**Background**

A rental firm hires out machines to small packing halls that stack cartons by hand. It wants a collaborative palletizing robot cell: an arm that takes cartons from a conveyor and stacks them on a pallet, with its controls, as one unit. Units change site every few weeks, roll over rough joints, get bumped by pallet trucks and are set up by people who are not robot specialists.

**Goals**

- Lift cartons of up to 25 kg, from 400 × 300 mm in plan and 150 to 400 mm high.
- Stack a 1200 × 800 mm EUR pallet to 1.8 m above the floor, at 6 cartons a minute.
- Work beside people without a fence. The stop function is to reach performance level d.
- If power or air fails, neither the arm nor the carton may fall.
- Leave nothing loose on the moving parts that can snag.
- Let one technician change a failed drive on site with hand tools.

**Constraints**

- Conveyor top: 650 to 730 mm above the floor.
- Tool interface: ISO 9409-1-50-4-M6. Some hirers fit their own tools, which work at any tilt.
- Site supply: 220 V, 50 Hz, 16 A, and air at 6 bar. Power: 3.3 kW.
- Floor space of the base: 1.7 × 2.0 m. It must stand without floor fixings.
- For moving, it must pass an opening 1.0 m wide and be pushed by two people. Mass: 300 kg.
- Dusty indoor halls, 5 to 40 °C.
- Volume: 150 a year. Build cost: 25,000 dollars.
- The maker is a small machine builder. Tooling for the whole product may cost 40,000 dollars, and two fitters do the final assembly.

The designer's answer:

## What the pallet asks of the arm

1. **Worst carton.** The pallet stands along the base, its near edge 340 mm from the arm's first axis. The far 400 × 300 carton then lies 990 mm out and 473 mm along, a radius of 1097 mm. The limits there are 25 kg, 1.8 m at the top and 294 mm for the lowest carton.

2. **Six axes on a fixed column.** A gantry needs legs round the pallet and would not pass a 1.0 m opening. A four-axis arm keeps cartons level with fewer drives, but can't tilt a hirer's tool. A lifting column proves needless. The shoulder is at 1333 mm, the links are 760 and 785 mm, and the suction cups hang 369 mm under the wrist. With the tool 164 mm aside, the links must span 1085 mm, so the cups reach 1333 − 369 + √(1545² − 1085²) = 2064 mm.

## Staying upright, yet passing a doorway

3. **One removable outrigger.** Ballast breaks the mass limit and a wide welded base sticks in the doorway. The outrigger moves the tipping line on the pallet side from about 295 to 700 mm off the column. Eight M10 screws and two splice plates hold it. Without them the base is 963 mm wide. With half the weight of cell and carton on the outrigger's tip, its 3 mm tube sees 1560 N × 0.83 m / 36 cm³ = 36 MPa.

4. **Castors and feet.** Four 120 kg castors hang 19 mm clear while five M20 feet carry the cell. The two feet on the side without the outrigger stand 100 mm further out than the rails would place them, against tipping. Even with all the weight on one of them, its 10 mm pad sees 3120 N × 0.065 m / 2.5 cm³ = 81 MPa.

5. **Steel column, 140 × 140 × 6.** Stiffness settles it: at J2's peak of 1100 N m the bending stress stays under 15 MPa, and the column's bend lowers a stretched tool by about 0.8 mm. Its head stands 2 mm above the cabinet roof with 3 mm of play round it, so the sheet carries no arm load.

## Six joints from one idea

6. **Hollow strain wave cartridges.** Planetary gears are cheaper, but have more backlash and rarely a large bore. Each cartridge stacks gear, frameless motor, brake, two encoders and drive board. J1's and J2's differ only in the brake, J5's and J6's only in one bus plug, and J1 to J4 share most parts behind the motor. This serves the cost aim.

With estimated link masses and moves held to 3 m/s²:

| Axis | Load, N m | Rated / peak | Motor × ratio |
|---|---|---|---|
| J1 | 750 × 3/9.81 = 229 | 680 / 1100 | 7.8 × 120 = 936 |
| J2 | about 600 at the far carton, 750 stretched | 680 / 1100 | 936 |
| J3 | about 320, forearm level | 380 / 840 | 3.6 × 160 = 576 |
| J4 | 33.5 kg × 9.81 × 0.154 = 51, plus 50 in motion | 160 / 430 | 2.4 × 100 = 240 |
| J5 | 29.5 kg × 3 × 0.57 = 50 in motion | 87 / 200 | 1.25 × 120 = 150 |
| J6 | 0.52 kg m² × 10 rad/s² = 5 | 87 / 200 | 150 |

J2's 600 is (40.5 kg × 1.085 + 10 × 0.76 + 26 × 0.38) × 9.81. It puts the forearm's whole mass at the wrist, so it errs high. Lifting at 3 m/s² adds 30%, which J2 and J3 take from their peaks. The motors' rated speeds give exactly 120°/s at J1 to J3 and 180°/s beyond.

7. **Bearings.** J1's bearing takes J2's peak as tilt: 1100 of 1400 N m. J4's takes about 0.91 × 840 = 764 of 780.

8. **Housings and links.** Die-cast housings would use up the tooling money at 150 to 300 a year of each kind, and milling them from solid wastes most of the block. They are sand-cast A356. The links are 6061 tubes, Ø110 × 4 and Ø90 × 3, bonded and pinned into turned collars. At 1100 N m the free upper tube sees 1100/34.1 cm³ = 32 MPa, and at J3's peak the forearm's 764/17.3 = 44. Fatigue at the pinned ends has to be worked out.

## Nothing outside to snag

9. **Drives in the joints.** Drives in the cabinet would send 18 motor cores and twelve encoder leads through J1. Boards in the joints need only two power pairs and one bus cable. With the gripper's air hose these reach a radius of 12.5 mm in a 13.5 mm bore. The hose parts at a swivel in each joint, so it isn't twisted.

10. **48 V.** It stays under 60 V DC, which suits an arm that people touch.

## Holding the carton

11. **Suction from above.** Side clamps need gaps between the stacked cartons. Eighteen 38 mm cups at −70 kPa, on a mean diameter of 31.5 mm, hold 18 × 779 mm² × 0.07 = 982 N. Lifting takes 25 × (9.81 + 3) = 320 N.

12. **Failure.** Non-return valves keep the vacuum, and only a powered valve releases it. Every axis has a spring brake. J2's holds 9 × 120 = 1080 N m against 750.

## Controls in a dusty hall

13. **Cabinet.** It is 1.5 mm folded steel with foam-sealed doors and a filtered fan. The electrics sit on a 530 × 540 backplate that enters through the hatch. The carton eye is 760 mm above the floor, 30 to 110 mm over the belt, so it sees the lowest carton.

## Making

- Base, outrigger and column: sawn tube and cut plate, welded, then powder coated. Round posts in the tubes stop the splice screws from crushing them.
- Cabinet: laser-cut and folded sheet. The console front has rolled corners.
- Housings: cast with 4 mm outer and 2 mm core radii, then milled at three openings.
- Cans, shafts, rings and collars: turned from bar or tube, which needs drilling jigs but no moulds.
- Joint caps: three moulds for ABS, with 1° of draft.
- Bought: gears, motors, brakes, bearings, encoders, cups, ejectors and electrics.

## Assembly and service

1. Fit outrigger, castors, feet and column to the base.
2. Lower the cabinet over the column and screw it down from below.
3. Slide in the backplate, wire it and hang both doors.
4. Build each cartridge on the bench and screw it into its housing from the output end.
5. Build the arm from the foot outward, threading the lines, then close the caps.
6. Fit the gripper; test earthing, stops and vacuum; calibrate.

A board comes out under its cap; at J1 and J2, the power pair that only passes through must first be unplugged at the next joint and drawn back. A cartridge needs its output link taken off.

## Check against the brief

- **25 kg, EUR pallet to 1.8 m:** met on reach, 2.06 m at the far carton. J2 is within its rating there at rest, but by only 4% with the larger wrist.
- **6 a minute:** to be tested. Two 2.5 m transfers at 2 m/s, four 0.5 m lifts and 1 s of gripping take about 8 s. With people near, an arm slowed below 1 m/s needs over 10 s and misses the pace; the buyer has yet to be asked whether a lower one will do then.
- **Conveyor height:** met. Carton tops lie 650 + 150 = 800 to 730 + 400 = 1130 mm up, within the pallet's 294 to 1800.
- **Tool flange:** met for tools that centre in its 31.5 mm bore, with four M6 on 50 mm. The face is 86 mm across and still needs a step of the standard's 63.
- **Tools at any tilt:** missed with 25 kg. Held out level by a tool as long as the gripper, a 400 mm carton has its centre 0.57 m from the wrist and asks 25 × 9.81 × 0.57 = 140 N m of J5, over its continuous 87. Lifted at 3 m/s², it puts 25 × 12.81 × 0.52 = 167 N m on J6's bearing, rated for 156. Lighter loads are possible. For 25 kg the wrist must be larger, with J4's gear and motor, 160 N m, at J5 and a stronger bearing at J6. That adds about 5 kg, which brings J2 to 653 N m at the far carton and J3 to 359, and J4 takes the 140 too when rolled, so J2 to J5 must be worked out again.
- **Beside people, level d:** missed. The safety relay is rated for it; contact forces and the whole chain are not yet proved. At 2 m/s the 40.5 kg at the wrist carry 81 J, too much for a bump, so scanners on the base, and one on the outrigger's tip to see behind the pallet, must slow the arm when anyone comes near, and the pace drops. Their number, height and fields, the distance at which the arm slows, and their guards against pallet trucks have to be worked out.
- **Power or air failure:** missed if the power fails in a fast move. The brakes hold the loaded arm by calculation. How long the vacuum lasts, and whether a carton stays on when the brakes of J2 and J3 stop a fast move, are to be tested. A 400 mm carton peels off at 4.8 m/s², less than J2's brake can reach, so a buffer must hold up both the 48 V and the 24 V until the arm stands still. Its energy, its wiring to the contactors and its place in the cabinet have to be worked out.
- **Nothing to snag:** met; all the arm's lines run inside.
- **Drive change on site, dust and temperature:** to be tested. Reaching J2's cartridge means lifting off 51.5 kg of arm, and J1's about 17 kg more, so a bought hand-winched lift for 100 kg, with slings, must come with the cell; it isn't in the model yet. The heat of supplies and motors at 40 °C has to be worked out.
- **3.3 kW:** to be tested. The supplies can deliver 3.24 kW, and more for 5 s, so with their losses the controller must limit the moves.
- **Air at 6 bar:** not shown. The ejectors are rated at 6 bar, so the loss in regulator, valve and hose must be worked out.
- **Floor space:** met, 1518 × 1851 mm over the feet, of 1700 × 2000.
- **Set-up by non-specialists:** to be tested, once the screen's guidance is worked out.
- **No floor fixings:** to be tested. On the side without the outrigger an estimated 1280 N m holds against 890, and the tool is kept within 900 mm of the column there. Of the 890, 140 come from the swing; J2's brake, stopping a fast move, can push the other 750 to 1080, 1220 in all. With the feet under the rails only about 990 would hold, and such a stop would tip the cell; standing 100 mm further out, they add 293 × 9.81 × 0.1 = 287 N m. That leaves 5%, and a raised arm pushes from higher up, so such stops must be tested.
- **1.0 m opening:** met, 963 mm with the outrigger off and the arm folded over the base.
- **300 kg:** missed once the cell is complete. As drawn it is estimated at 293 kg, with a deck plate and base tubes of 3 mm and a column wall of 6; with 5, 4 and 8 mm it would weigh 331. The larger wrist takes 5 of the 7 kg to spare, and the scanners, at over 1 kg each, the buffer and the foot guards need more than the other 2. What else can be lightened has to be worked out, and the tipping sum redone with it. The castors carry 480. Pushing by two people is to be tested. Whether rough joints can tip the cell, on castors only 350 mm apart at one end, must be worked out first.
- **Cost and tooling:** not costed. Quotes for parts, patterns and moulds, and the hours of two fitters for 150 cells a year, are needed before release. Shared joint parts, sand castings and turned parts serve them.

Weak spots still open: J2 exceeds its continuous rating when fully stretched, so the controller must limit its time there. J4's bearing has only 2% in reserve at J3's peak. The peaks of J1, J4 and J5 could overload bearings further out, J3's rated for 450 N m of tilt and the wrist's for 156, so those peaks, and J3's, must be limited. On a pallet of 1200 × 1200 mm, the far corner is out of reach for the lowest layers and above about 1.47 m. The two outer feet reach up to 128 mm past the deck, where shoes and pallet trucks can hit them, so they need guards, for which the 1.0 m opening leaves 37 mm.

The model that follows doesn't have the scanners, the buffer, the foot guards, the larger wrist, the tool flange's step and the lift yet. They, and the weight that they add, hold up its release.

design.py (build123d, millimetres) builds the pieces and their assembly, and ends with product, the parts list, where each made piece names the folder of its shop programs. Its other words: bodies: what moves as one, the first standing still; joins: how the copies of a body hold; joints: a tree, each at 0 in the pose drawn; couples: gears, screws, belts and cables; cables: drawn only; order: each copy with the way it comes from, and how far; show: about six seconds of the product at work; carries: the load of its use; yearly: how many are made in a year; spec: the ratings, loads, sizes and flows of such a product; drives: what moves each axis; tools: tool points with their payload; unit: two parts of one bought reducer or screw. Part 1 of 5:

FILE: design.py
"""Collaborative palletizing cell: six-axis arm, vacuum gripper, control cabinet and wheeled base."""

import math
from contextlib import contextmanager
from types import SimpleNamespace as Sizes

from build123d import *


# Base
DECK_L, DECK_W, DECK_T, DECK_Z = 1505, 650, 3, 240
SPAN = 1716  # deck and outrigger
TUBE, TUBE_WALL, TUBE_R = 100, 3, 5
TUBE_CAP_T, PAD_T = 3, 10
STUB_Y, SPLICE_GAP = -510, 12  # where the head beam ends, and the outrigger's distance from it
SPLICE_L, SPLICE_END, SPLICE_BOLTS = 285, -350, (-480, -432, -384)
UNDER_BOLTS, POST_D, POST_HOLE, POST_THREAD = (-610, -555), 20, 20.25, 22  # screws from below, and the posts that keep the tubes from being crushed
END_PAD, HEAD_PAD, TIP_PAD = (250, 150), (150, 220), (100, 150)
FOOT_THREAD, FOOT_D, FOOT_END_X, FOOT_TIP = 20, 125, 1435, 55
FOOT_BOSS = (32, 20)  # carries the foot's thread
FOOT_PAD, ANCHOR_R, ANCHOR_ANGLE = 3, 44, 120  # each foot's rubber sole, and its hole for an M12 floor anchor
END_CASTOR, HEAD_CASTOR = (1315, 230), (78, 165)
HEAD_FOOT_Y, HEAD_SHIFT = 290, {-1: -20, 1: 0}  # on the outrigger's side the head pad moves out by 20, with its castor and foot
FOOT_OUT = 100  # how much further out the two feet on the other side stand, against tipping
CASTOR_PLATE, CASTOR_HOLES, CASTOR_WHEEL, CASTOR_H, CASTOR_TRAIL = (100, 85, 3), (80, 60), 80, 108, 25
CROSS_PITCH = 220  # cross rails under the column
SENSOR_X, SENSOR_Z, SENSOR_THREAD = 860, 105, 18  # pallet sensor under the deck
DECK_CABLE = (900, 60)
RAIL_Y = (DECK_W - TUBE) / 2
RAIL_Z = DECK_Z - DECK_T - TUBE / 2
PAD_Z = RAIL_Z - TUBE / 2 - PAD_T
TIP_Y = DECK_W / 2 - SPAN
OUTRIGGER_L = STUB_Y - SPLICE_GAP - TIP_Y - 2 * TUBE_CAP_T

# Column
COLUMN_X = 642
COLUMN, COLUMN_WALL, COLUMN_R, COLUMN_PORT, COLUMN_PORT_Z = 140, 6, 12, 50, 640
BOLSTER, BOLSTER_T, SOLE_T = (300, 260), 20, 15
COLUMN_BOLTS = [(sx * x, sy * y) for x, y in ((120, 50), (50, 105)) for sx in (-1, 1) for sy in (-1, 1)]
GUSSET = (50, 120, 8)
COLUMN_HEAD, MOUNT, MOUNT_BOLTS, MOUNT_BORE = (176, 164, 28), (186, 174, 22), (146, 134), 60
HEAD_PROUD, HEAD_PLAY = 2, 3  # the head stands clear of the roof, so that the sheet carries nothing
HEAD_TAP = 19  # blind, so that the column's weld runs under solid metal

# Cabinet, from the middle of its rear bottom edge
CAB_X, CAB_L, CAB_W, CAB_H, CAB_R = 320, 1170, 330, 895, 50
SHEET, BEND_R, CAB_FLANGE = 1.5, 1.5, 28
SLOPE_X, SLOPE = 880, 43
CAB_BOLT_X, CAB_BOLT_Y = (20, 585, 1060), 150
DOOR = Sizes(name="Door", way=(478, 808), at=(282, 448), hinge_pitch=348, lock_pitch=442, earth=(195, 175))
HATCH = Sizes(name="Hatch", way=(594, 604), at=(780, 335), hinge_pitch=232, lock_pitch=320, earth=(250, 170))  # the door of the electrics, on the far side
DOOR_GAP, DOOR_DEEP = 3, 16.2
HINGE, HINGE_HOLES, HINGE_OFF = (48, 56, 5), (28, 34), 6
LOCK_IN, PULL_IN, PULL = 49, 65, (32, 88)  # from the doorway's edge
FRAME_DEEP, FRAME_LAP, FRAME_RIM, FOAM_T, FOAM_W = 20.5, 5, 16, 4, 8  # frame that a door shuts against, squeezing the foam by 1.2
VENT, VENT_CUT, VENT_SLATS, SIDE_VENT, FRONT_VENT_Z = 134, 116, 11, (670, 812), 102
ISOLATOR_AT, PANEL_HOLE = (848, 818), 22.5
# What is worked by turning can't turn in its hole: the locks have two flats, key switch and stop button the key of IEC 60947-5-1 (wide, over the hole), the isolator four screws
LOCK_FLATS, PANEL_KEY, PANEL_PLAY, ISOLATOR_SCREWS = 20.1, (3.2, 24.1), 0.3, (48, 48)
ISOLATOR_PLATE, ISOLATOR_TAP = (62, 62, 8), 6.5  # its threaded inserts
ISOLATOR_BODY, ISOLATOR_FLANGE_T = (36, 52, 55), 3
SCREEN, SCREEN_CUT, SCREEN_STUDS, SCREEN_S = (220, 250), (190, 220), (206, 236), 148
BUTTON_S, BUTTON_Y = 347, (-96, -32, 32, 96)
LAMP_PLUGS, SPARE_PLUGS = [(690, -80), (690, 80), (455, 80)], [(780, -80), (780, 80)]
ROOF_BOX, ROOF_BOX_X, BOX_SCREWS, BOX_SOCKET_X, BRACKET_T = (142, 176, 52), 156, (-50, -18), 30, 2
RELEASE_AT = (380, 445)  # key switch on the far wall, from the hatch's middle
MAINS_AT, AIR_AT, EYE_AT, GUARD_AT, REGULATOR_AT, VALVE_AT = (105, 90), (-90, 90), (0, 520), (-40, 640), (-55, 300), (-55, 470)  # on the rear wall
RECEIVER = Sizes(at=(430, -30), d=120, high=430, screws=(0, 70))  # air receiver on the deck
BACKPLATE, BACKPLATE_T, BACKPLATE_LIP, BACKPLATE_AT = (530, 540), 2.5, 35, (1100, -125)
BACKPLATE_BOLTS, RAIL_AT, RAIL_L, RAIL_SCREWS, EARTH_AT = (-200, 0, 200), 320, 460, (-218, 218), (200, 440)
STAY_Y, STAY_SCREWS, STAY_T = 515, (50, 150), 2  # ties the backplate's top to the wall
GLAND, CLIP_H, CLIP_X, CLIP_Z = 20, 9.5, (150, 420, 690), (330, 720)  # the mains cable's gland and clips
WALL_EARTH, COLUMN_EARTH_Z = (800, 640), 540  # studs
CLINCH = {4: (5.4, 7.9, 0.9, 2), 5: (6.4, 8.7, 0.9, 2), 8: (10.5, 12.7, 1.4, 5.5)}  # a self-clinching nut: diameter of shank and body, their heights
# The electrics on the backplate
DEVICES = {"48 V supply": Sizes(at=(-85, 140), size=(278, 178, 64), holes=(298, 140), fans=(-32, 32)), "Controller": Sizes(at=(-120, 465), size=(200, 130, 55), holes=(220, 100)),
           "Brake shunt": Sizes(at=(168, 195), size=(140, 60, 40), holes=(160, 0)), "Mains filter": Sizes(at=(168, 95), size=(110, 60, 45), holes=(130, 0)),
           "Precharge resistor": Sizes(at=(80, 420), size=(50, 30, 17), holes=(70, 0))}
MODULES = {"Terminal block": Sizes(at=[-178], size=(60, 55, 45)), "Contactor": Sizes(at=[-123, -76], size=(45, 80, 90)), "Precharge relay": Sizes(at=[-40], size=(22.5, 80, 75)),
           "Safety relay": Sizes(at=[-4], size=(45, 100, 110)), "Bus terminal": Sizes(at=[30], size=(20, 55, 45)), "24 V supply": Sizes(at=[72], size=(55, 125, 110)),
           "Fuse block": Sizes(at=[119], size=(30, 75, 60)), "Breaker": Sizes(at=[154], size=(36, 85, 70)), "Earth block": Sizes(at=[191], size=(36, 80, 45))}
FUSE_WAYS = ("safety relay", "bus", "controller", "screen", "fan")  # side by side in the fuse block
ROOF_Z = DECK_Z + CAB_H
COLUMN_Z = DECK_Z + BOLSTER_T + SOLE_T
COLUMN_L = ROOF_Z + HEAD_PROUD - COLUMN_HEAD[2] - COLUMN_Z

# Arm
SHOULDER_Z, UPPER_ARM, FOREARM = 1333, 760, 785
BLEND, CORE_R, RUN_OUT = 4, 2, 0.05  # cast radii, outside and inside, and the run-out of a milled one
FIT, SLIDE, PIN_PLAY = 0.04, 0.06, 0.07  # play on the diameter: turned pilots and rings, spigots in the castings, face dowels in their free holes
GEAR_PIN_PLAY = 0.1  # round a gear's dowels, which only clock pieces that a pilot centres
CAN_PLAY = 0.6  # round a motor can, which the gear centres
GLUE = 0.7  # on the diameter of a bonded tube, which is drawn to 0.3 either way
PRESS = 0.012  # a ground bearing seat, m5
FLANGE_SCREWS, FOOT_SCREWS, HUB_SCREWS, POSTS = 12, 8, 4, 3
POST_ANGLE, LEAD_ANGLE, READER_ANGLES, READER_SPREAD = 60, 163, (300, 250), 22
# Angles on a drive board, whose sockets all stand on its top
SOCKETS = {"motor": 112, "brake": 195, "power tube": 216, "tool": 241, "bus tube": 268, "encoder output": 318, "bus branch": 328, "encoder motor": 352, "power branch": 32}
RIM_SOCKET, ENCODER_WAY, ENCODER_ANGLE = 6, 6, 335  # from the rim to the sockets of brake and encoders; width and angle of the notch for the encoders' leads
WINDOW_R, WINDOW_SINK = 3, 4  # corners of the window for the motor's cores, and how far it reaches under the can's rear wall
# A socket with its plug in it: along the board's rim, across, high
PLUGS = {"Large power plug": (15.5, 8, 24), "Large motor plug": (21, 8, 24), "Small power plug": (10.2, 5.2, 18), "Small motor plug": (12.5, 5.2, 18), "Bus plug": (13.2, 4.2, 7.3), "Tool plug": (9.5, 4.2, 7.3),
         "Encoder plug": (8.2, 4.2, 7.3), "Brake plug": (5.7, 4.2, 7.3)}
CONTACTS = {"Large power plug": (2, 7.2, 4.5), "Large motor plug": (3, 6.3, 3.8), "Small power plug": (2, 5, 1.8), "Small motor plug": (3, 3.5, 1.7)}  # their count, pitch and holes
HOSE_D, BUS_D, FEED_D, WRIST_FEED_D, SIGNAL_D = 6, 4, 7, 4.4, 2  # the feeds are twisted pairs of 4 and 1.5 mm2
# Each line in a cable tube: its diameter, and the radius and angle at which it lies
LARGE_LINES = {"air": (HOSE_D, 0, 0), "through": (FEED_D, 9, 90), "power": (FEED_D, 9, 180), "bus": (BUS_D, 9, 270)}
SMALL_LINES = {"air": (HOSE_D, 3.5, 0), "power": (WRIST_FEED_D, 4.7, 135), "bus": (BUS_D, 4.7, 225)}
BUSH_UNDER, BUSH_OVER = 1.2, 1.5  # the lips of a harness bush
SWIVEL = Sizes(d=10.4, nose=8, grip=0.3, high=15, port=15, socket=9)  # the hose's rotary elbow on each bush
GASKET_T, GASKET_GAP, CAP_DRAFT, BOARD_T, PILLAR, READER_H = 3, 2, 1, 1.6, 8, 4.5
HEAT_BLOCK, HEAT_BLOCK_R, HEAT_SCREWS, GAP_PAD_T = (44, 14, 6), 32, (32, 0), 2.5  # under the large board's transistors
# Spigot, radial screws and face dowels between two links; the three dowels let them meet one way only
LARGE_FIT = Sizes(d=120, depth=19, bore=100, screw=6, count=16, row=11, pin=(4, 10), pin_pcd=128)
SMALL_FIT = Sizes(d=76, depth=15, bore=60, screw=5, count=12, row=8.5, pin=(3, 8), pin_pcd=83)


def joint_sizes(**given):
    """A joint's sizes, z from the housing's mouth toward the cap, x along its branch; adds the heights that follow from the stack."""
    j = Sizes(**given)
    j.out_z, j.seat, j.input_z, j.hub_z = j.front - 2.5, j.flange_z + j.can_t, j.gear_z + 3, j.stack_z + 2
    j.can_z = j.wall_z + j.bearing[1] + 2
    j.brake_z = j.can_z + j.brake_t
    j.shaft_z, j.bell_z = j.brake_z + 7, j.brake_z + 8
    j.top_z = j.bell_z + j.tube_bearing[1] + 2
    j.tube_z, j.board_z = j.top_z + 6, j.top_z + PILLAR
    j.post_z = j.board_z + BOARD_T + j.post
    j.can_bore = j.stator - 2 * j.rim
    j.window_r = j.can_bore / 2 - j.window[1]
    return j


# What lies behind the motor in J1 to J4
LARGE_REAR = dict(name_rear="Large", front=7, screw_z=13.5, gear_pin=(6, 16), input_d=64, hub_pcd=54, shaft=40, bore=34, bearing=(52, 7), tube_seal=(42, 4),
                  brake_d=100, brake_t=18, brake_hub=50, brake_pcd=88, brake_screw=(4, 35), ring=(60, 48), tube=30, track=32, tube_bore=27, tube_bearing=(37, 4), out_bore=44,
                  bell=108, skirt=78, lead_way=14, window=(24, 10), post_pcd=98, board_hole=30, socket_r=43, lines=LARGE_LINES)
# J3 and J4 share one cable tube, whose shoulder stops on its carrier, flush with the back of the gear's output disc
SHORT_STACK = dict(back=23.5, can_t=5, gear_z=55, stack_z=90, wall_z=98, hub_screw=(4, 40), core=3.5, name_tube="Large")
# The skin and the output of J1 to J3
LARGE_SKIN = dict(name_skin="Large", d=170, bulge=34, length=194, wall=5, mouth_r=3, cap=46, slant=15, cap_r=12, cap_wall=3, branch_z=75, branch_d=140, branch_x=105, fit=LARGE_FIT,
                  flange=160, pcd=146, out_d=108, out_pcd=82, out_count=12, out_screw=(8, 25), washer=(16, 1.6), out_pin=(8, 16, 7), out_pin_pcd=96, floor=12, hub=140, gap_r=74)
# Each joint's skin, then its gear and motor
HEAVY = joint_sizes(name="Heavy", screw=(6, 70), body=134, can=135, spline=127, race=122, roller=10, stator=130, stack=30, gap_d=100, rotor=84, winding=7, rim=2, post=20, ratio=120, sweep=50,
                    back=28, flange_z=63, can_t=7, land=85, gear_z=66, stack_z=105, wall_z=113, hub_screw=(4, 45), core=4.2, name_tube="Heavy", **LARGE_SKIN, **LARGE_REAR)
LARGE = joint_sizes(name="Large", screw=(6, 25), body=124, can=130, spline=102, race=112, roller=5, stator=115, stack=25, gap_d=87, rotor=72, winding=6.5, rim=1.7, post=35, ratio=160, sweep=40,
                    flange_z=20, land=42, **SHORT_STACK, **LARGE_SKIN, **LARGE_REAR)
MEDIUM = joint_sizes(name="Medium", name_skin="Medium", d=146, bulge=0, length=200, wall=5, mouth_r=3, cap=34, slant=0, cap_r=16, cap_wall=3, branch_z=88, branch_d=140, branch_x=95, fit=LARGE_FIT,
                     flange=136, pcd=124, out_d=88, out_pcd=58, out_count=12, out_screw=(6, 20), washer=(12, 1.6), out_pin=(6, 16, 7), out_pin_pcd=76, floor=10, hub=100, gap_r=61,
                     screw=(5, 30), body=104, can=110, spline=82, race=102, roller=8, stator=100, stack=15, gap_d=76, rotor=62, winding=6, rim=1.5, post=40, ratio=100, sweep=40,
                     flange_z=25, land=44, **SHORT_STACK, **LARGE_REAR)
SMALL = joint_sizes(name="Small", name_skin="Small", d=100, bulge=0, length=152, wall=4, mouth_r=2, cap=36, slant=0, cap_r=8, cap_wall=2.5, branch_z=62, branch_d=92, branch_x=76, fit=SMALL_FIT,
                    flange=92, pcd=85, out_d=58, out_pcd=44, out_count=8, out_screw=(5, 16), washer=None, out_pin=(4, 10, 5), out_pin_pcd=50, floor=9, hub=78, gap_r=42.2,
                    screw=(3, 40), body=74, can=77, spline=64, race=68, roller=4, stator=70, stack=18, gap_d=52, rotor=40, winding=4.5, rim=1.2, post=25, ratio=120, sweep=29,
                    back=15.5, flange_z=39, can_t=7, land=55, gear_z=42, stack_z=67, wall_z=73, hub_screw=(3, 30), core=2.4, name_tube="Small",
                    name_rear="Small", front=5, screw_z=13, gear_pin=(3, 16), input_d=42, hub_pcd=34, shaft=25, bore=19.5, bearing=(37, 7), tube_seal=(24, 3),
                    brake_d=68, brake_t=14, brake_hub=34, brake_pcd=61, brake_screw=(3, 30), ring=(38, 30), tube=17, track=18, tube_bore=15, tube_bearing=(26, 5), out_bore=30,
                    bell=76, skirt=55, lead_way=10, window=(16, 7), post_pcd=68, board_hole=18, socket_r=30, lines=SMALL_LINES)
LARGE_RING, SMALL_RING = Sizes(d=160, long=18), Sizes(d=90, long=16)
ROLL_HUB_L = 28
ARM_FOOT = Sizes(d=160, floor=14, room=114, pcd=90, bore=44, pilot=4, dowel_r=45)
UPPER_TUBE, FORE_TUBE = (110, 4), (90, 3)
UPPER_COLLAR = Sizes(fit=LARGE_FIT, tube=UPPER_TUBE[0], root=136, cone=26, d=120, long=56, floor=8, pin_z=33, grooves=(40,))
ROOT_COLLAR = Sizes(fit=SMALL_FIT, tube=FORE_TUBE[0], root=100, cone=0, d=100, long=34, floor=8, pin_z=21, grooves=())
WRIST_COLLAR = Sizes(fit=SMALL_FIT, tube=FORE_TUBE[0], root=100, cone=0, d=100, long=72, floor=6, pin_z=21, grooves=(34, 56))
GROOVE = (4, 1.5)
TUBE_PIN, TUBE_PINS = (6, 10), 4  # spring pins through collar and tube: they centre and clock it while the glue sets, and back the bond
FLANGE = Sizes(d=86, long=50, pilot=31.5, pcd=50, screw=6, dowel=6, bore=26)  # ISO 9409-1-50-4-M6
MOUNT_Z = ROOF_Z + HEAD_PROUD + MOUNT[2]
ARM_FOOT.long = SHOULDER_Z - LARGE.branch_z - LARGE_RING.long - MOUNT_Z
ELBOW_Z, WRIST_X = SHOULDER_Z + UPPER_ARM, COLUMN_X - FOREARM
SHOULDER_Y = LARGE.branch_x + LARGE_RING.long
FOREARM_Y = SHOULDER_Y - LARGE_RING.long - MEDIUM.branch_x
TOOL_Y = FOREARM_Y + SMALL.branch_z + SMALL_RING.long + SMALL.branch_x
UPPER_TUBE_L = UPPER_ARM - 2 * (LARGE.branch_x + UPPER_COLLAR.floor)
FORE_TUBE_L = FOREARM - MEDIUM.branch_z - ROLL_HUB_L - ROOT_COLLAR.floor - WRIST_COLLAR.floor - SMALL.branch_x

# Gripper
STEM = Sizes(d=36, bore=24, long=156, flange=73, flange_t=10, pilot=4)
ADAPTER, ADAPTER_BOLTS = (110, 85, 14), (92, 66)
MANIFOLD, MANIFOLD_RIM, CHAMBER, RESERVOIR = (125, 235, 34), 10, 8, (48, 28)  # chamber's depth, reservoir's start and depth
EJECTOR_X, EJECTOR_Z, EJECTOR_D, EJECTOR_L, EJECTOR_LUG, EJECTOR_PORTS = (-34, 16), -14, 14, 104, 18, (-75, -45)
EJECTOR_NOSE, EJECTOR_STEP, PORT_D = 12, 80, 8  # the inner seal is smaller than the bore that the ports break into
PORT_PRESS = 0.08  # a non-return valve's thin shank is this much over its seat
WELL = Sizes(y=25, d=26, deep=19, thread=10, pitch=1, vent=6)  # holds the release valve, under the adapter
AIR_Y, SWITCH_Y, TEST_PORT = -5, 7, (95, -18)  # the first two lie inside the stem
CUP_PLATE_T, SEAL_T, SEAL_GAP = 6, 1.5, 1.2
CUPS, CUP_PITCH, CUP_D, CUP_H = (3, 6), (42, 40), 38, 46
CUP_WAIST, CUP_WALL = 28, 1.5
G18 = (9.728, 0.907)  # G1/8
LID_SCREWS = [(sx * (MANIFOLD[0] - MANIFOLD_RIM) / 2, y) for sx in (-1, 1) for y in (-110, -2 * CUP_PITCH[1], 0, 2 * CUP_PITCH[1], 110)]
TOOL_Z = ELBOW_Z - SMALL.branch_z - FLANGE.long - STEM.long - ADAPTER[2] - MANIFOLD[2] - SEAL_GAP - CUP_PLATE_T - CUP_H

# Screws: pitch, clearance hole, head diameter, key. Those in the arm and the gripper are of class 10.9 or better, and go in with threadlocker.
PITCH = {2.5: 0.45, 3: 0.5, 4: 0.7, 5: 0.8, 6: 1, 8: 1.25, 10: 1.5, 12: 1.75, 16: 2, 20: 2.5}
CLEAR = {2.5: 2.9, 3: 3.4, 4: 4.5, 5: 5.5, 6: 6.6, 8: 9, 10: 11, 12: 13.5, 16: 17.5, 20: 22}
HEAD = {2.5: 4.5, 3: 5.5, 4: 7, 5: 8.5, 6: 10, 8: 13, 10: 16, 12: 18, 16: 24}
KEY = {2.5: 2, 3: 2.5, 4: 3, 5: 4, 6: 5, 8: 6, 10: 8, 12: 10, 16: 14}
NUT = {4: (7, 3.2), 5: (8, 4.7), 20: (30, 18)}
SUNK = 0.3  # a countersunk head lies this far under the face

UP, DOWN = (Align.CENTER, Align.CENTER, Align.MIN), (Align.CENTER, Align.CENTER, Align.MAX)
FLIP = Rot(180, 0, 0)


def broken(points):
    """An outline whose corners (r, z, c) are chamfered by c."""
    out = []
    for before, p, after in zip(points[-1:] + points, points, points[1:] + points[:1]):
        ways = [(Vector(*q[:2]) - Vector(*p[:2])).normalized() * p[2] for q in (before, after)] if len(p) > 2 else [Vector()]
        out += [(p[0] + w.X, p[1] + w.Y) for w in ways]
    return out


def outline(points, plane=Plane.XZ):
    with BuildSketch(plane) as sketch:
        with BuildLine():
            Polyline(*broken(points), close=True)
        make_face()
    return sketch.sketch


def strip(points, t, r, plane):
    """The section of a sheet t thick whose middle follows points, bent to an inner radius r."""
    middle = [Vector(*p) for p in points]
    ways = [(b - a).normalized() for a, b in zip(middle, middle[1:])]
    sides = {side: [(p + Vector(-u.Y - v.Y, u.X + v.X) * (side * t / 2 / (1 + u.dot(v))), u.cross(v).Z * side) for p, u, v in zip(middle, ways[:1] + ways, ways + ways[-1:])] for side in (1, -1)}
    corners = sides[1] + sides[-1][::-1]
    with BuildSketch(plane) as sketch:
        with BuildLine():
            Polyline(*[p for p, _ in corners], close=True)
        make_face()
        for p, turn in corners:
            if abs(turn) > 1e-6:
                fillet(sketch.vertices().sort_by_distance(p)[0], r if turn > 0 else r + t)
    return sketch.sketch


def polar(d, z, count, start=0):
    return [Rot(0, 0, start + 360 * k / count) * Pos(d / 2, 0, z) for k in range(count)]


def radial(d, z, count):
    """Places round a diameter whose z looks outward."""
    return [at * Rot(0, 90, 0) for at in polar(d, z, count, 180 / count)]


def pole(r, angle, z):
    return Vector(r * math.cos(math.radians(angle)), r * math.sin(math.radians(angle)), z)


def corners(size, z=0, at=(0, 0)):
    return [Pos(at[0] + x, at[1] + y, z) for x in sorted({-size[0] / 2, size[0] / 2}) for y in sorted({-size[1] / 2, size[1] / 2})]


def frame(origin, z, x):
    return Plane(origin, x_dir=x, z_dir=z).location


def countersink(d):
    return 2.24 * d + 2 * SUNK


def reamed(d, deep):
    """A blind dowel hole down from z = 0, with the drilled end that the reamer leaves."""
    with BuildPart() as hole:
        Cylinder(d / 2, deep, align=DOWN)
        Cylinder(round(d, 1) / 2 - 0.1, deep + 1, align=DOWN)
    return hole.part


# ---------------------------------------------------------------- base and column

def square_tube(length, holes=(), mitres=(0, 0), side=TUBE, wall=TUBE_WALL, r=TUBE_R):
    """Along x from 0; a mitre shortens the +y side. Holes (x, d) run upright through both walls."""
    with BuildPart() as tube:
        with BuildSketch(Plane.YZ):
            RectangleRounded(side, side, r)
            RectangleRounded(side - 2 * wall, side - 2 * wall, r - wall, mode=Mode.SUBTRACT)
        extrude(amount=length)
        if mitres[0]:
            split(bisect_by=Plane((side / 2, 0, 0), z_dir=(1, -1, 0)))
        if mitres[1]:
            split(bisect_by=Plane((length - side / 2, 0, 0), z_dir=(-1, -1, 0)))
        for x, d in holes:
            with Locations((x, 0, 0)):
                Cylinder(d / 2, side, mode=Mode.SUBTRACT)
    return tube.part


def plate(size, t, holes=(), r=2):
    """A flat plate on z = 0 with through holes (x, y, d)."""
    with BuildPart() as flat:
        with BuildSketch():
            RectangleRounded(*size, r)
            for x, y, d in holes:
                with Locations((x, y)):
                    Circle(d / 2, mode=Mode.SUBTRACT)
        extrude(amount=t)
    return flat.part


HEAD_BEAM_Y = STUB_Y + TUBE_CAP_T
SIDE_RAIL = dict(length=DECK_L - TUBE, holes=[(FOOT_END_X - TUBE, CLEAR[FOOT_THREAD])], mitres=(0, 1))
END_RAIL = dict(length=DECK_W, mitres=(1, 1))
CROSS_RAIL = dict(length=DECK_W - 2 * TUBE, holes=[(DECK_W / 2 - TUBE, 8)])  # vent
HEAD_BEAM = dict(length=DECK_W / 2 - TUBE_CAP_T - HEAD_BEAM_Y, holes=[(y - HEAD_BEAM_Y, POST_HOLE) for y in SPLICE_BOLTS] + [(HEAD_SHIFT[-1] - HEAD_FOOT_Y - HEAD_BEAM_Y, CLEAR[FOOT_THREAD])])
OUTRIGGER_POSTS = [(y - TIP_Y - TUBE_CAP_T, POST_HOLE) for y in UNDER_BOLTS]
END_PAD_AT = (DECK_L - END_PAD[0] / 2, (DECK_W - END_PAD[1]) / 2)
HEAD_PAD_AT = (HEAD_PAD[0] / 2, (DECK_W - HEAD_PAD[1]) / 2)
SPLICE_Y = SPLICE_END - SPLICE_L / 2
SENSOR_TAB = (60, DECK_Z - DECK_T - SENSOR_Z + 20, 8)
CAB_BOLTS = [(CAB_X + x, side * CAB_BOLT_Y) for x in CAB_BOLT_X for side in (-1, 1)]
BACKPLATE_FEET = [(BACKPLATE_AT[0] - x, BACKPLATE_AT[1] + BACKPLATE_LIP * 0.6) for x in BACKPLATE_BOLTS]
RECEIVER_FEET = [(p.position.X, p.position.Y) for p in corners(RECEIVER.screws, at=RECEIVER.at)]


def make_side_rail():
    return square_tube(**SIDE_RAIL)


def make_end_rail():
    return square_tube(**END_RAIL)


def make_cross_rail():
    return square_tube(**CROSS_RAIL)


def make_head_beam():
    return square_tube(**HEAD_BEAM)


def make_outrigger():
    with BuildPart() as beam:
        add(square_tube(OUTRIGGER_L, OUTRIGGER_POSTS))
        with Locations((FOOT_TIP - TUBE_CAP_T, 0, -TUBE / 2)):  # for the foot's stud
            Cylinder(CLEAR[FOOT_THREAD] / 2, 4 * TUBE_WALL, mode=Mode.SUBTRACT)
    return beam.part


def make_splice_post():
    with BuildPart() as post:
        Cylinder(POST_D / 2, TUBE, align=UP)
        with Locations(Pos(0, 0, TUBE), FLIP):
            Hole(5, POST_THREAD)
            Hole((10 - PITCH[10]) / 2, POST_THREAD + 3 * PITCH[10])
    return post.part


def make_foot_boss():
    with BuildPart() as boss:
        Cylinder(FOOT_BOSS[0] / 2, FOOT_BOSS[1], align=UP)
        Hole(FOOT_THREAD / 2)
    return boss.part


def make_tube_cap():
    return plate((TUBE, TUBE), TUBE_CAP_T, r=TUBE_R)


def make_deck_plate():
    return plate((DECK_L, DECK_W), DECK_T, [(x - DECK_L / 2, y, CLEAR[8]) for x, y in CAB_BOLTS + BACKPLATE_FEET + RECEIVER_FEET] + [(DECK_CABLE[0] - DECK_L / 2, DECK_CABLE[1], 20)], TUBE_R)


def pad(size, at, foot, castor, holes):
    return plate(size, PAD_T, [(foot[0] - at[0], foot[1] - at[1], FOOT_BOSS[0] + 0.2)] + [(p.position.X - at[0], p.position.Y - at[1], 8) for p in corners(holes, at=castor)], TUBE_R)


def make_end_pad():
    return pad(END_PAD, END_PAD_AT, (FOOT_END_X, RAIL_Y), END_CASTOR, CASTOR_HOLES)


def make_head_pad():
    return pad(HEAD_PAD, HEAD_PAD_AT, (TUBE / 2, HEAD_FOOT_Y), HEAD_CASTOR, CASTOR_HOLES)


def make_wide_end_pad():
    return pad((END_PAD[0], END_PAD[1] + FOOT_OUT), (END_PAD_AT[0], END_PAD_AT[1] + FOOT_OUT / 2), (FOOT_END_X, RAIL_Y + FOOT_OUT), END_CASTOR, CASTOR_HOLES)


def make_wide_head_pad():
    return pad((HEAD_PAD[0], HEAD_PAD[1] + FOOT_OUT), (HEAD_PAD_AT[0], HEAD_PAD_AT[1] + FOOT_OUT / 2), (TUBE / 2, HEAD_FOOT_Y + FOOT_OUT), HEAD_CASTOR, CASTOR_HOLES)


def make_tip_pad():
    return plate(TIP_PAD, PAD_T, [(0, FOOT_TIP - TIP_PAD[1] / 2, FOOT_BOSS[0] + 0.2)], TUBE_R)


def make_lower_splice():
    return plate((TUBE, SPLICE_L), PAD_T, [(0, y - SPLICE_Y, CLEAR[10]) for y in SPLICE_BOLTS + UNDER_BOLTS], TUBE_R)


def make_upper_splice():
    with BuildPart() as splice:
        add(plate((TUBE, SPLICE_L), PAD_T, r=TUBE_R))
        with Locations(*[(0, y - SPLICE_Y, PAD_T) for y in SPLICE_BOLTS]):
            CounterSinkHole(CLEAR[10] / 2, countersink(10) / 2, PAD_T, 90)
    return splice.part


def make_sensor_tab():
    return plate(SENSOR_TAB[:2], SENSOR_TAB[2], [(0, 20 - SENSOR_TAB[1] / 2, SENSOR_THREAD + 0.5)])


def make_bolster():
    return plate(BOLSTER, BOLSTER_T, [(x, y, 16) for x, y in COLUMN_BOLTS], 10)


def make_column_sole():
    return plate(BOLSTER, SOLE_T, [(x, y, CLEAR[16]) for x, y in COLUMN_BOLTS] + [(0, 0, 100)], 10)


def make_column():
    with BuildPart() as column:
        add(square_tube(COLUMN_L, side=COLUMN, wall=COLUMN_WALL, r=COLUMN_R))
        with Locations((COLUMN_PORT_Z, 0, COLUMN / 2)):  # the harness enters here
            Cylinder(COLUMN_PORT / 2, 4 * COLUMN_WALL, mode=Mode.SUBTRACT)
    return column.part


def make_gusset():
    with BuildPart() as gusset:
        extrude(outline([(0, 0, 10), (GUSSET[0], 0), (GUSSET[0], 12), (12, GUSSET[1]), (0, GUSSET[1])], Plane.XY), GUSSET[2], dir=(0, 0, 1))
    return gusset.part


def column_head_blank(stock=0):
    return plate(COLUMN_HEAD[:2], COLUMN_HEAD[2] + stock, [(0, 0, MOUNT_BORE)], 6)


def make_column_head():
    with BuildPart() as head:
        add(column_head_blank())
        with Locations(*corners(MOUNT_BOLTS, COLUMN_HEAD[2])):
            Hole(6, HEAD_TAP)
            Hole((12 - PITCH[12]) / 2, HEAD_TAP + 3 * PITCH[12])
    return head.part


FOOT_DOWEL = Rot(0, 0, 180 / FOOT_SCREWS) * Pos(ARM_FOOT.dowel_r, 0, 0)


def make_mounting_plate():
    with BuildPart() as mount:
        with BuildSketch():
            RectangleRounded(*MOUNT[:2], 3)
            Circle(MOUNT_BORE / 2, mode=Mode.SUBTRACT)
        extrude(amount=MOUNT[2])
        chamfer(mount.edges().group_by(Axis.Z)[-1], 0.5)
        with Locations(*corners(MOUNT_BOLTS, MOUNT[2])):
            CounterBoreHole(CLEAR[12] / 2, 10, 13, MOUNT[2])
        with Locations(*polar(ARM_FOOT.pcd, MOUNT[2], FOOT_SCREWS)):
            Hole(5, MOUNT[2])
        with Locations(Pos(0, 0, MOUNT[2]) * FOOT_DOWEL):
            Hole(4, MOUNT[2])
    return mount.part


# ---------------------------------------------------------------- cabinet

SLOPE_TAN, SLOPE_COS, SLOPE_SIN = (f(math.radians(SLOPE)) for f in (math.tan, math.cos, math.sin))
CONSOLE = frame((SLOPE_X, 0, CAB_H), (SLOPE_SIN, 0, SLOPE_COS), (SLOPE_COS, 0, -SLOPE_SIN))  # each of these lies on the outer face and looks outward
NEAR_WALL = frame((0, -CAB_W / 2, 0), (0, -1, 0), (1, 0, 0))
FAR_WALL = frame((HATCH.at[0], CAB_W / 2, HATCH.at[1]), (0, 1, 0), (-1, 0, 0))
REAR_WALL = frame((0, 0, 0), (-1, 0, 0), (0, -1, 0))
FRONT_WALL = frame((CAB_L, 0, 0), (1, 0, 0), (0, 1, 0))
ROOF = Pos(0, 0, CAB_H)
DOOR.face, HATCH.face = NEAR_WALL * Pos(*DOOR.at, 0), FAR_WALL  # in the middle of each doorway; the hinges are toward x
REAR_SCREWS = [(x + side * 15, z) for x, z in (REGULATOR_AT, VALVE_AT) for side in (-1, 1)]
BACKPLATE_NUTS = [p for device in DEVICES.values() for p in corners(device.holes, at=device.at)] + [Pos(x, RAIL_AT) for x in RAIL_SCREWS]
ROOF_CABLE = (ROOF_BOX_X + BOX_SOCKET_X, 20)


def under_slope(x):
    return CAB_H - (x - SLOPE_X) * SLOPE_TAN - SHEET / SLOPE_COS


def hinge_places(door):
    return [((door.way[0] - DOOR_GAP) / 2, k * door.hinge_pitch) for k in (-1, 0, 1)]


def hinge_holes(door, side):
    return [(x + side * HINGE_HOLES[0] / 2, z + k * HINGE_HOLES[1] / 2) for x, z in hinge_places(door) for k in (-1, 1)]


def lock_places(door):
    return [(LOCK_IN - door.way[0] / 2, k * door.lock_pitch / 2) for k in (-1, 1)]


def pull_place(door):
    return PULL_IN - door.way[0] / 2, 0


def lock_section(d, play=0):
    with BuildSketch() as section:
        Circle(d / 2)
        Rectangle(LOCK_FLATS - play, 2 * d, mode=Mode.INTERSECT)
    return section.sketch


def keyed_section(d, play=0):
    with BuildSketch() as section:
        Circle(d / 2)
        Rectangle(PANEL_KEY[0] - play, PANEL_KEY[1] - PANEL_HOLE / 2 - play, align=(Align.CENTER, Align.MIN))
    return section.sketch


def openings(face, rounds=(), windows=(), shaped=()):
    """A sketch on that face of holes (places, d), windows (place, size) and holes with flats or a key (places, section)."""
    with BuildSketch(Plane(face)) as sketch:
        for places, d in rounds:
            with Locations(*places):
                Circle(d / 2)
        for at, size in windows:
            with Locations(at):
                RectangleRounded(*size, 2)
        for places, section in shaped:
            with Locations(*places):
                add(section(PANEL_HOLE))
    return sketch.sketch


def side_wall(side, door, cutouts):
    y, end = side * (CAB_W - SHEET) / 2, CAB_L - CAB_R
    knee = SLOPE_X - SHEET * math.tan(math.radians(SLOPE / 2))
    with BuildPart() as wall:
        extrude(strip([(y, CAB_H), (y, SHEET / 2), (side * (CAB_W / 2 - CAB_FLANGE), SHEET / 2)], SHEET, BEND_R, Plane.YZ), CAB_L, dir=(1, 0, 0))
        extrude(outline([(SHEET, 0), (end, 0), (end, under_slope(end)), (knee, CAB_H - SHEET, BEND_R), (SHEET, CAB_H - SHEET, BEND_R)]), CAB_W, both=True, mode=Mode.INTERSECT)
        extrude(openings(door.face, [(hinge_holes(door, 1), CLINCH[5][0])], [((0, 0), door.way)]), 2 * SHEET, both=True, mode=Mode.SUBTRACT)
        extrude(cutouts, 2 * SHEET, both=True, mode=Mode.SUBTRACT)
        with Locations(*[(x, side * CAB_BOLT_Y, SHEET) for x in CAB_BOLT_X]):
            Hole(CLINCH[8][0] / 2, SHEET)
    return wall.part


def make_door_wall():
    return side_wall(-1, DOOR, openings(NEAR_WALL, [([ISOLATOR_AT], PANEL_HOLE), (corners(ISOLATOR_SCREWS, at=ISOLATOR_AT), CLEAR[4])], [(SIDE_VENT, (VENT_CUT, VENT_CUT))]))


def make_hatch_wall():
    return side_wall(1, HATCH, openings(FAR_WALL, shaped=[([RELEASE_AT], keyed_section)]))


def make_console_front():
    y, x, start = (CAB_W - SHEET) / 2, CAB_L - SHEET / 2, CAB_L - CAB_R
    with BuildPart() as front:
        extrude(strip([(start - 10, -y), (x, -y), (x, y), (start - 10, y)], SHEET, CAB_R - SHEET, Plane.XY), under_slope(start), dir=(0, 0, 1))
        split(bisect_by=Plane.YZ.offset(start))
        rim = lambda turn: under_slope(start + (CAB_R - 1) * math.sin(math.radians(turn))) - 0.2
        for side in (-1, 1):  # the rim falls with the slope round each corner
            planes = [(Plane((start, side * (CAB_W / 2 - CAB_R), 0), x_dir=(math.sin(t), side * math.cos(t), 0), z_dir=(side * math.cos(t), -math.sin(t), 0)), rim(math.degrees(t))) for t in map(math.radians, range(-10, 101, 10))]
            loft([outline([(CAB_R - 6, z), (CAB_R + 4, z), (CAB_R + 4, CAB_H), (CAB_R - 6, CAB_H)], plane) for plane, z in planes], mode=Mode.SUBTRACT)
        with Locations((CAB_L, 0, rim(90))):
            Box(20, CAB_W - 2 * CAB_R, CAB_H, align=UP, mode=Mode.SUBTRACT)
        extrude(openings(FRONT_WALL, windows=[((0, FRONT_VENT_Z), (VENT_CUT, VENT_CUT))]), 2 * SHEET, both=True, mode=Mode.SUBTRACT)
    return front.part


def make_hood():
    """Rear wall, roof and console in one strip."""
    run, corner = (CAB_L - SLOPE_X) / SLOPE_COS, (CAB_R - 1) / SLOPE_COS
    knee = (SLOPE_X - SHEET / 2 * math.tan(math.radians(SLOPE / 2)), CAB_H - SHEET / 2)
    tip = (CONSOLE * Pos(run, 0, -SHEET / 2)).position
    with BuildPart() as hood:
        extrude(strip([(SHEET / 2, 0), (SHEET / 2, knee[1]), knee, (tip.X, tip.Z)], SHEET, BEND_R, Plane.XZ), CAB_W / 2, both=True)
        with BuildSketch(Plane(CONSOLE)):
            for side in (-1, 1):
                with Locations((run, side * CAB_W / 2)):
                    Rectangle(2 * corner, 2 * CAB_R)
                with Locations((run - corner, side * (CAB_W / 2 - CAB_R))):
                    Ellipse(corner, CAB_R, mode=Mode.SUBTRACT)
        extrude(amount=2 * SHEET, both=True, mode=Mode.SUBTRACT)
        for cutouts in (openings(CONSOLE, [([(BUTTON_S, y) for y in BUTTON_Y[:-1]], PANEL_HOLE), (corners(SCREEN_STUDS, at=(SCREEN_S, 0)), CLEAR[4])], [((SCREEN_S, 0), SCREEN_CUT)], [([(BUTTON_S, BUTTON_Y[-1])], keyed_section)]),
                        openings(ROOF, [(LAMP_PLUGS, 25), (SPARE_PLUGS + [ROOF_CABLE], 20)], [((COLUMN_X - CAB_X, 0), [side + 2 * HEAD_PLAY for side in COLUMN_HEAD[:2]])]),
                        openings(REAR_WALL, [([MAINS_AT], GLAND + 0.5), ([AIR_AT, GUARD_AT], PANEL_HOLE), ([EYE_AT], SENSOR_THREAD + 0.5), (REAR_SCREWS, CLEAR[5])])):
            extrude(cutouts, 2 * SHEET, both=True, mode=Mode.SUBTRACT)
    return hood.part


def tray(size, deep, t=SHEET, r=BEND_R):
    """A sheet with its outer face on z = 0 and four flanges folded down."""
    with BuildPart() as folded:
        for plane, (across, along) in ((Plane.XZ, size), (Plane.YZ, size[::-1])):
            half = (across - t) / 2
            extrude(strip([(-half, -deep), (-half, -t / 2), (half, -t / 2), (half, -deep)], t, r, plane), along / 2 - t - r - 0.5, both=True)
    return folded.part


def door_leaf(door):
    with BuildPart() as leaf:
        add(tray([side - 2 * DOOR_GAP for side in door.way], DOOR_DEEP))
        extrude(openings(Location(), [(hinge_holes(door, -1), CLEAR[5])], [(pull_place(door), (PULL[0] - 6, PULL[1] - 6))], [(lock_places(door), lock_section)]), 2 * SHEET, both=True, mode=Mode.SUBTRACT)
    return leaf.part


def door_frame(door):
    """Its flanges are welded to the wall's inside; the corners of frame and door, welded shut, are drawn open"""
    with BuildPart() as surround:
        add(tray([side + 2 * FRAME_LAP for side in door.way], FRAME_DEEP - SHEET))
        extrude(openings(Location(), windows=[((0, 0), [side - 2 * FRAME_RIM for side in door.way])]), 2 * SHEET, both=True, mode=Mode.SUBTRACT)
    return surround.part


def door_seal(door):
    with BuildPart() as seal:
        with BuildSketch():
            RectangleRounded(*[side - 1 for side in door.way], 2)
            RectangleRounded(*[side - 1 - 2 * FOAM_W for side in door.way], 2, mode=Mode.SUBTRACT)
        extrude(amount=FOAM_T)
    return seal.part


def make_door():
    return door_leaf(DOOR)


def make_door_frame():
    return door_frame(DOOR)


def make_door_seal():
    return door_seal(DOOR)


def make_hatch():
    return door_leaf(HATCH)


def make_hatch_frame():
    return door_frame(HATCH)


def make_hatch_seal():
    return door_seal(HATCH)


def make_roof_box():
    with BuildPart() as box:
        add(tray(ROOF_BOX[:2], ROOF_BOX[2]))
        with BuildSketch(Plane.XZ):
            with Locations(*[(x, -ROOF_BOX[2] / 2) for x in BOX_SCREWS]):
                Circle(CLEAR[4] / 2)
        extrude(amount=ROOF_BOX[1], both=True, mode=Mode.SUBTRACT)
        with BuildSketch(Plane.XZ):
            with Locations((BOX_SOCKET_X, -ROOF_BOX[2] / 2)):
                Circle(PANEL_HOLE / 2)
        extrude(amount=ROOF_BOX[1], mode=Mode.SUBTRACT)
    return box.part


def make_box_bracket():
    half, t = ROOF_BOX[1] / 2 - SHEET - BRACKET_T / 2, BRACKET_T
    with BuildPart() as bracket:
        extrude(strip([(-half, ROOF_BOX[2] - 14), (-half, t / 2), (half, t / 2), (half, ROOF_BOX[2] - 14)], t, t, Plane.YZ.offset(BOX_SCREWS[0] - 10)), BOX_SCREWS[1] - BOX_SCREWS[0] + 20, dir=(1, 0, 0))
        with BuildSketch(Plane.XZ):
            with Locations(*[(x, ROOF_BOX[2] / 2) for x in BOX_SCREWS]):
                Circle(CLINCH[4][0] / 2)
        extrude(amount=ROOF_BOX[1], both=True, mode=Mode.SUBTRACT)
    return bracket.part


def make_backplate():
    """Stands on the deck by its foot flange; z = 0 is the face that carries the electrics."""
    t, half = BACKPLATE_T, (BACKPLATE[0] - BACKPLATE_T) / 2
    with BuildPart() as back:
        extrude(strip([(-half, BACKPLATE_LIP), (-half, -t / 2), (half, -t / 2), (half, BACKPLATE_LIP)], t, t, Plane.XZ.offset(-3 * t)), BACKPLATE[1] - 3 * t, dir=(0, 1, 0))
        extrude(strip([(40, -t / 2), (t / 2, -t / 2), (t / 2, BACKPLATE_LIP)], t, t, Plane.YZ), half - 3 * t, both=True)
        with Locations(*BACKPLATE_NUTS):
            Hole(CLINCH[4][0] / 2, t)
        with Locations(*[(x, STAY_Y) for x in STAY_SCREWS]):
            Hole(CLEAR[6] / 2, t)  # wide, for the two welded assemblies' tolerance
        with Locations(*[frame((x, t, BACKPLATE_LIP * 0.6), (0, 1, 0), (1, 0, 0)) for x in BACKPLATE_BOLTS]):
            Hole(CLINCH[8][0] / 2, t)
    return back.part


def make_backplate_stay():
    """In the backplate's own axes."""
    t, near, far, (first, last) = STAY_T, -BACKPLATE_T - STAY_T / 2, SHEET + STAY_T / 2 - CAB_W / 2 - BACKPLATE_AT[1], STAY_SCREWS
    with BuildPart() as stay:
        extrude(strip([(STAY_Y + 15, near), (STAY_Y - 20, near), (STAY_Y - 20, far), (STAY_Y - 40, far)], t, t, Plane.YZ.offset(first - 20)), last - first + 40, dir=(1, 0, 0))
        with Locations(*[(x, STAY_Y, -BACKPLATE_T) for x in STAY_SCREWS]):
            Hole(CLINCH[5][0] / 2, t)
    return stay.part


# ---------------------------------------------------------------- joints

def oblong(j, inset=0, z=0):
    """A housing's section: round, or drawn out away from the branch."""
    with BuildSketch(Plane.XY.offset(z)) as section:
        with Locations((-j.bulge / 2, 0)):
            SlotOverall(j.d + j.bulge - 2 * inset, j.d - 2 * inset) if j.bulge else Circle(j.d / 2 - inset)
    return section.sketch


def rim(j):
    """The face between housing and cap; it rises toward the branch."""
    return Pos(0, 0, j.length - j.cap) * Rot(0, -j.slant, 0)


def branch(j):
    return frame((j.branch_x, 0, j.branch_z), (1, 0, 0), (0, 0, 1))


def socket_screws(fit, d, face=Location()):
    """Round a socket of outer diameter d whose mouth looks up from face."""
    return [face * at for at in radial(d, -fit.row, fit.count)]


def face_pins(fit, face=Location()):
    """The dowels between a socket's mouth and a spigot's shoulder; their z looks as that of face does."""
    return [face * at for at in polar(fit.pin_pcd, 0, 4)[:3]]


def face_pin_hole(fit, play=0):
    return fit.pin[0] + play, fit.pin[1] / 2 + 0.5


def gear_screws(j, z):
    return polar(j.pcd, z, FLANGE_SCREWS, 180 / FLANGE_SCREWS)


def gear_pin(j, z):
    """Clocks gear, motor can and housing to each other."""
    return Pos(j.pcd / 2, 0, z)


def housing_skin(j, more=0):
    with BuildPart() as skin:
        extrude(oblong(j, z=-more), j.length + 2 * more)
        with BuildSketch(Plane.YZ):
            with Locations((0, j.branch_z)):
                Circle(j.branch_d / 2)
        extrude(amount=j.branch_x + more)
        fillet([edge for edge in skin.edges() if edge.geom_type not in (GeomType.LINE, GeomType.CIRCLE)], BLEND)
    return skin.part


def branch_room(j, more):
    """Outside the barrel the branch is hollow all round."""
    start = min(j.branch_x - j.fit.depth - 1, j.d / 2 + 1)
    with BuildPart() as room:
        with BuildSketch(Plane.YZ.offset(start)):
            with Locations((0, j.branch_z)):
                Circle(j.fit.d / 2 - 2.5)
        extrude(amount=j.branch_x + more - start)
        fillet(room.edges().sort_by(Axis.X)[0], CORE_R)
    return room.part

def housing_room(j, more=0):
    """The cored room, above the land that carries the gear."""
    with BuildPart() as room:
        extrude(oblong(j, j.wall, j.land), j.length - j.land + more)
        fillet(room.edges().group_by(Axis.Z)[0], CORE_R)
        with BuildSketch(Plane.YZ):
            with Locations((0, j.branch_z)):
                Circle(j.fit.d / 2 - 3)
            with Locations((0, j.land)):
                Rectangle(j.d, j.d, align=(Align.CENTER, Align.MAX), mode=Mode.SUBTRACT)
        extrude(amount=j.branch_x + more)
        add(branch_room(j, more))
        if j.bulge:
            with BuildSketch(Plane.XY.offset(j.wall + 1)):
                with Locations((-j.bulge, 0)):
                    Circle(j.d / 2 - j.wall)
                Circle(j.d / 2 + 1, mode=Mode.SUBTRACT)
                Rectangle(2 * j.d, j.d * 0.8, mode=Mode.INTERSECT)
            extrude(amount=j.land + CORE_R - j.wall)
            fillet([edge for edge in room.edges().group_by(Axis.Z)[0] if edge.geom_type == GeomType.CIRCLE], CORE_R)
    return room.part


def mouth_edge(j):
    """What is milled off to round the rim of the mouth; the cutter runs out just clear of face and wall."""
    with BuildPart() as barrel:
        extrude(oblong(j, -RUN_OUT, -RUN_OUT), 3 * j.mouth_r)
        fillet(barrel.edges().group_by(Axis.Z)[0], j.mouth_r)
    with BuildPart() as waste:
        extrude(oblong(j, -j.mouth_r, -RUN_OUT), j.mouth_r)
        add(barrel.part, mode=Mode.SUBTRACT)
    return waste.part


def housing(j):
    fit = j.fit
    with BuildPart() as case:
        add(housing_skin(j))
        split(bisect_by=Plane(rim(j)), keep=Keep.BOTTOM)
        add(housing_room(j), mode=Mode.SUBTRACT)
        revolve(outline([(0, 0), (j.flange / 2 + 0.5, 0), (j.flange / 2, 0.5), (j.flange / 2, j.seat), ((j.can + CAN_PLAY) / 2, j.seat), ((j.can + CAN_PLAY) / 2, j.land + 1), (0, j.land + 1)]), mode=Mode.SUBTRACT)
        add(mouth_edge(j), mode=Mode.SUBTRACT)
        with Locations(*gear_screws(j, j.land)):
            Cylinder(j.screw[0] / 2, j.land - j.seat, align=DOWN, mode=Mode.SUBTRACT)
        with Locations(gear_pin(j, j.land)):
            Cylinder((j.gear_pin[0] + GEAR_PIN_PLAY) / 2, j.land - j.seat, align=DOWN, mode=Mode.SUBTRACT)
        with Locations(*face_pins(fit, branch(j))):
            add(reamed(*face_pin_hole(fit, PIN_PLAY)), mode=Mode.SUBTRACT)
        with Locations(branch(j)):
            Cylinder(fit.d / 2, fit.depth, align=DOWN, mode=Mode.SUBTRACT)
            Cone(fit.d / 2, fit.d / 2 + 0.5, 0.5, align=DOWN, mode=Mode.SUBTRACT)
        for at in socket_screws(fit, j.branch_d, branch(j)):  # flush screws
            with Locations(at):
                CounterSinkHole(CLEAR[fit.screw] / 2, countersink(fit.screw) / 2, (j.branch_d - fit.d) / 2 + 2, 90)
    return case.part


def cap_body(j, inset=0):
    """The cap's outside, or with inset its room, before the rim is cut."""
    low = j.length - j.cap - (j.d / 2 + j.bulge) * math.tan(math.radians(j.slant))
    with BuildPart() as body:
        extrude(oblong(j, inset, low), j.length - inset - low, taper=CAP_DRAFT)
        fillet(body.edges().group_by(Axis.Z)[-1], j.cap_r - inset)
    return body.part


def cap_room(j):
    with BuildPart() as room:
        add(cap_body(j, j.cap_wall))
        with Locations(*polar(j.post_pcd, j.post_z, POSTS, POST_ANGLE)):  # bosses on the posts
            Cone(5.4, 5.6, j.length - j.post_z, align=UP, mode=Mode.SUBTRACT)
        fillet([edge for edge in room.edges().group_by(Axis.Z)[-1] if edge.length < 40 and edge.is_closed], 1)
    return room.part


def cap(j):
    with BuildPart() as cover:
        add(cap_body(j))
        add(cap_room(j), mode=Mode.SUBTRACT)
        split(bisect_by=Plane(rim(j)).offset(GASKET_GAP))
        with Locations(*polar(j.post_pcd, j.post_z, POSTS, POST_ANGLE)):
            Cylinder(CLEAR[3] / 2, 3, align=UP, mode=Mode.SUBTRACT)
        with Locations(*polar(j.post_pcd, j.post_z + 3, POSTS, POST_ANGLE)):
            Cone(3.2, 3.45, j.length - j.post_z - 2, align=UP, mode=Mode.SUBTRACT)
    return cover.part


def gasket(j):
    stretch = 1 / math.cos(math.radians(j.slant))
    with BuildPart() as ring:
        with BuildSketch():
            for r, mode in ((j.d / 2 - 0.3, Mode.ADD), (j.d / 2 - j.wall - 0.5, Mode.SUBTRACT)):
                if j.bulge:
                    with Locations((0, 0), (-j.bulge * stretch, 0)):
                        Ellipse(r * stretch, r, mode=mode)
                    Rectangle(j.bulge * stretch, 2 * r, align=(Align.MAX, Align.CENTER), mode=mode)
                else:
                    Circle(r, mode=mode)
        extrude(amount=GASKET_T)
    return ring.part


REGISTER = 4  # how far the bell's skirt reaches over the can


def can_profile(j):
    seat, bearing, neck = (j.stator + 0.05) / 2, (j.bearing[0] + FIT) / 2, j.can_z - REGISTER - 0.5
    step = min(j.can / 2, j.stator / 2 + 4)
    waist = [(j.can / 2, j.gear_z + 5, 0.3), (step, j.gear_z + 5)] if step < j.can / 2 else []
    return [(j.body / 2 + FIT / 2, j.flange_z, 0.5), (j.flange / 2 - 0.2, j.flange_z, 0.3), (j.flange / 2 - 0.2, j.seat, 0.6), (j.can / 2, j.seat), *waist, (step, neck, 0.5), (j.brake_d / 2, neck), (j.brake_d / 2, j.can_z, 0.5),
            (bearing - 1.5, j.can_z), (bearing - 1.5, j.can_z - 2), (bearing, j.can_z - 2), (bearing, j.wall_z, 0.4), (j.can_bore / 2, j.wall_z), (j.can_bore / 2, j.stack_z), (seat, j.stack_z), (seat, j.gear_z + 1, 0.5), (j.body / 2 + FIT / 2, j.gear_z + 1)]


def motor_can(j):
    # centres on the gear, holds the stator and the rotor's bearing
    with BuildPart() as can:
        revolve(outline(can_profile(j)))
        with Locations(*gear_screws(j, j.seat)):
            Hole(CLEAR[j.screw[0]] / 2, j.can_t)
        with Locations(gear_pin(j, j.seat)):
            Hole(j.gear_pin[0] / 2, j.can_t)
        with Locations(*polar(j.brake_pcd, j.can_z, POSTS)):
            Hole(j.brake_screw[0] / 2, j.can_z - j.wall_z)
        with BuildSketch(Plane.XY.offset(j.wall_z - WINDOW_SINK)):  # window, open outward, that passes the motor's three cores with their plug on
            with PolarLocations(j.window_r, 1, LEAD_ANGLE):
                RectangleRounded(j.can / 2, j.window[0], WINDOW_R, align=(Align.MIN, Align.CENTER))
        extrude(amount=j.can_z - j.wall_z + WINDOW_SINK, mode=Mode.SUBTRACT)
    return can.part
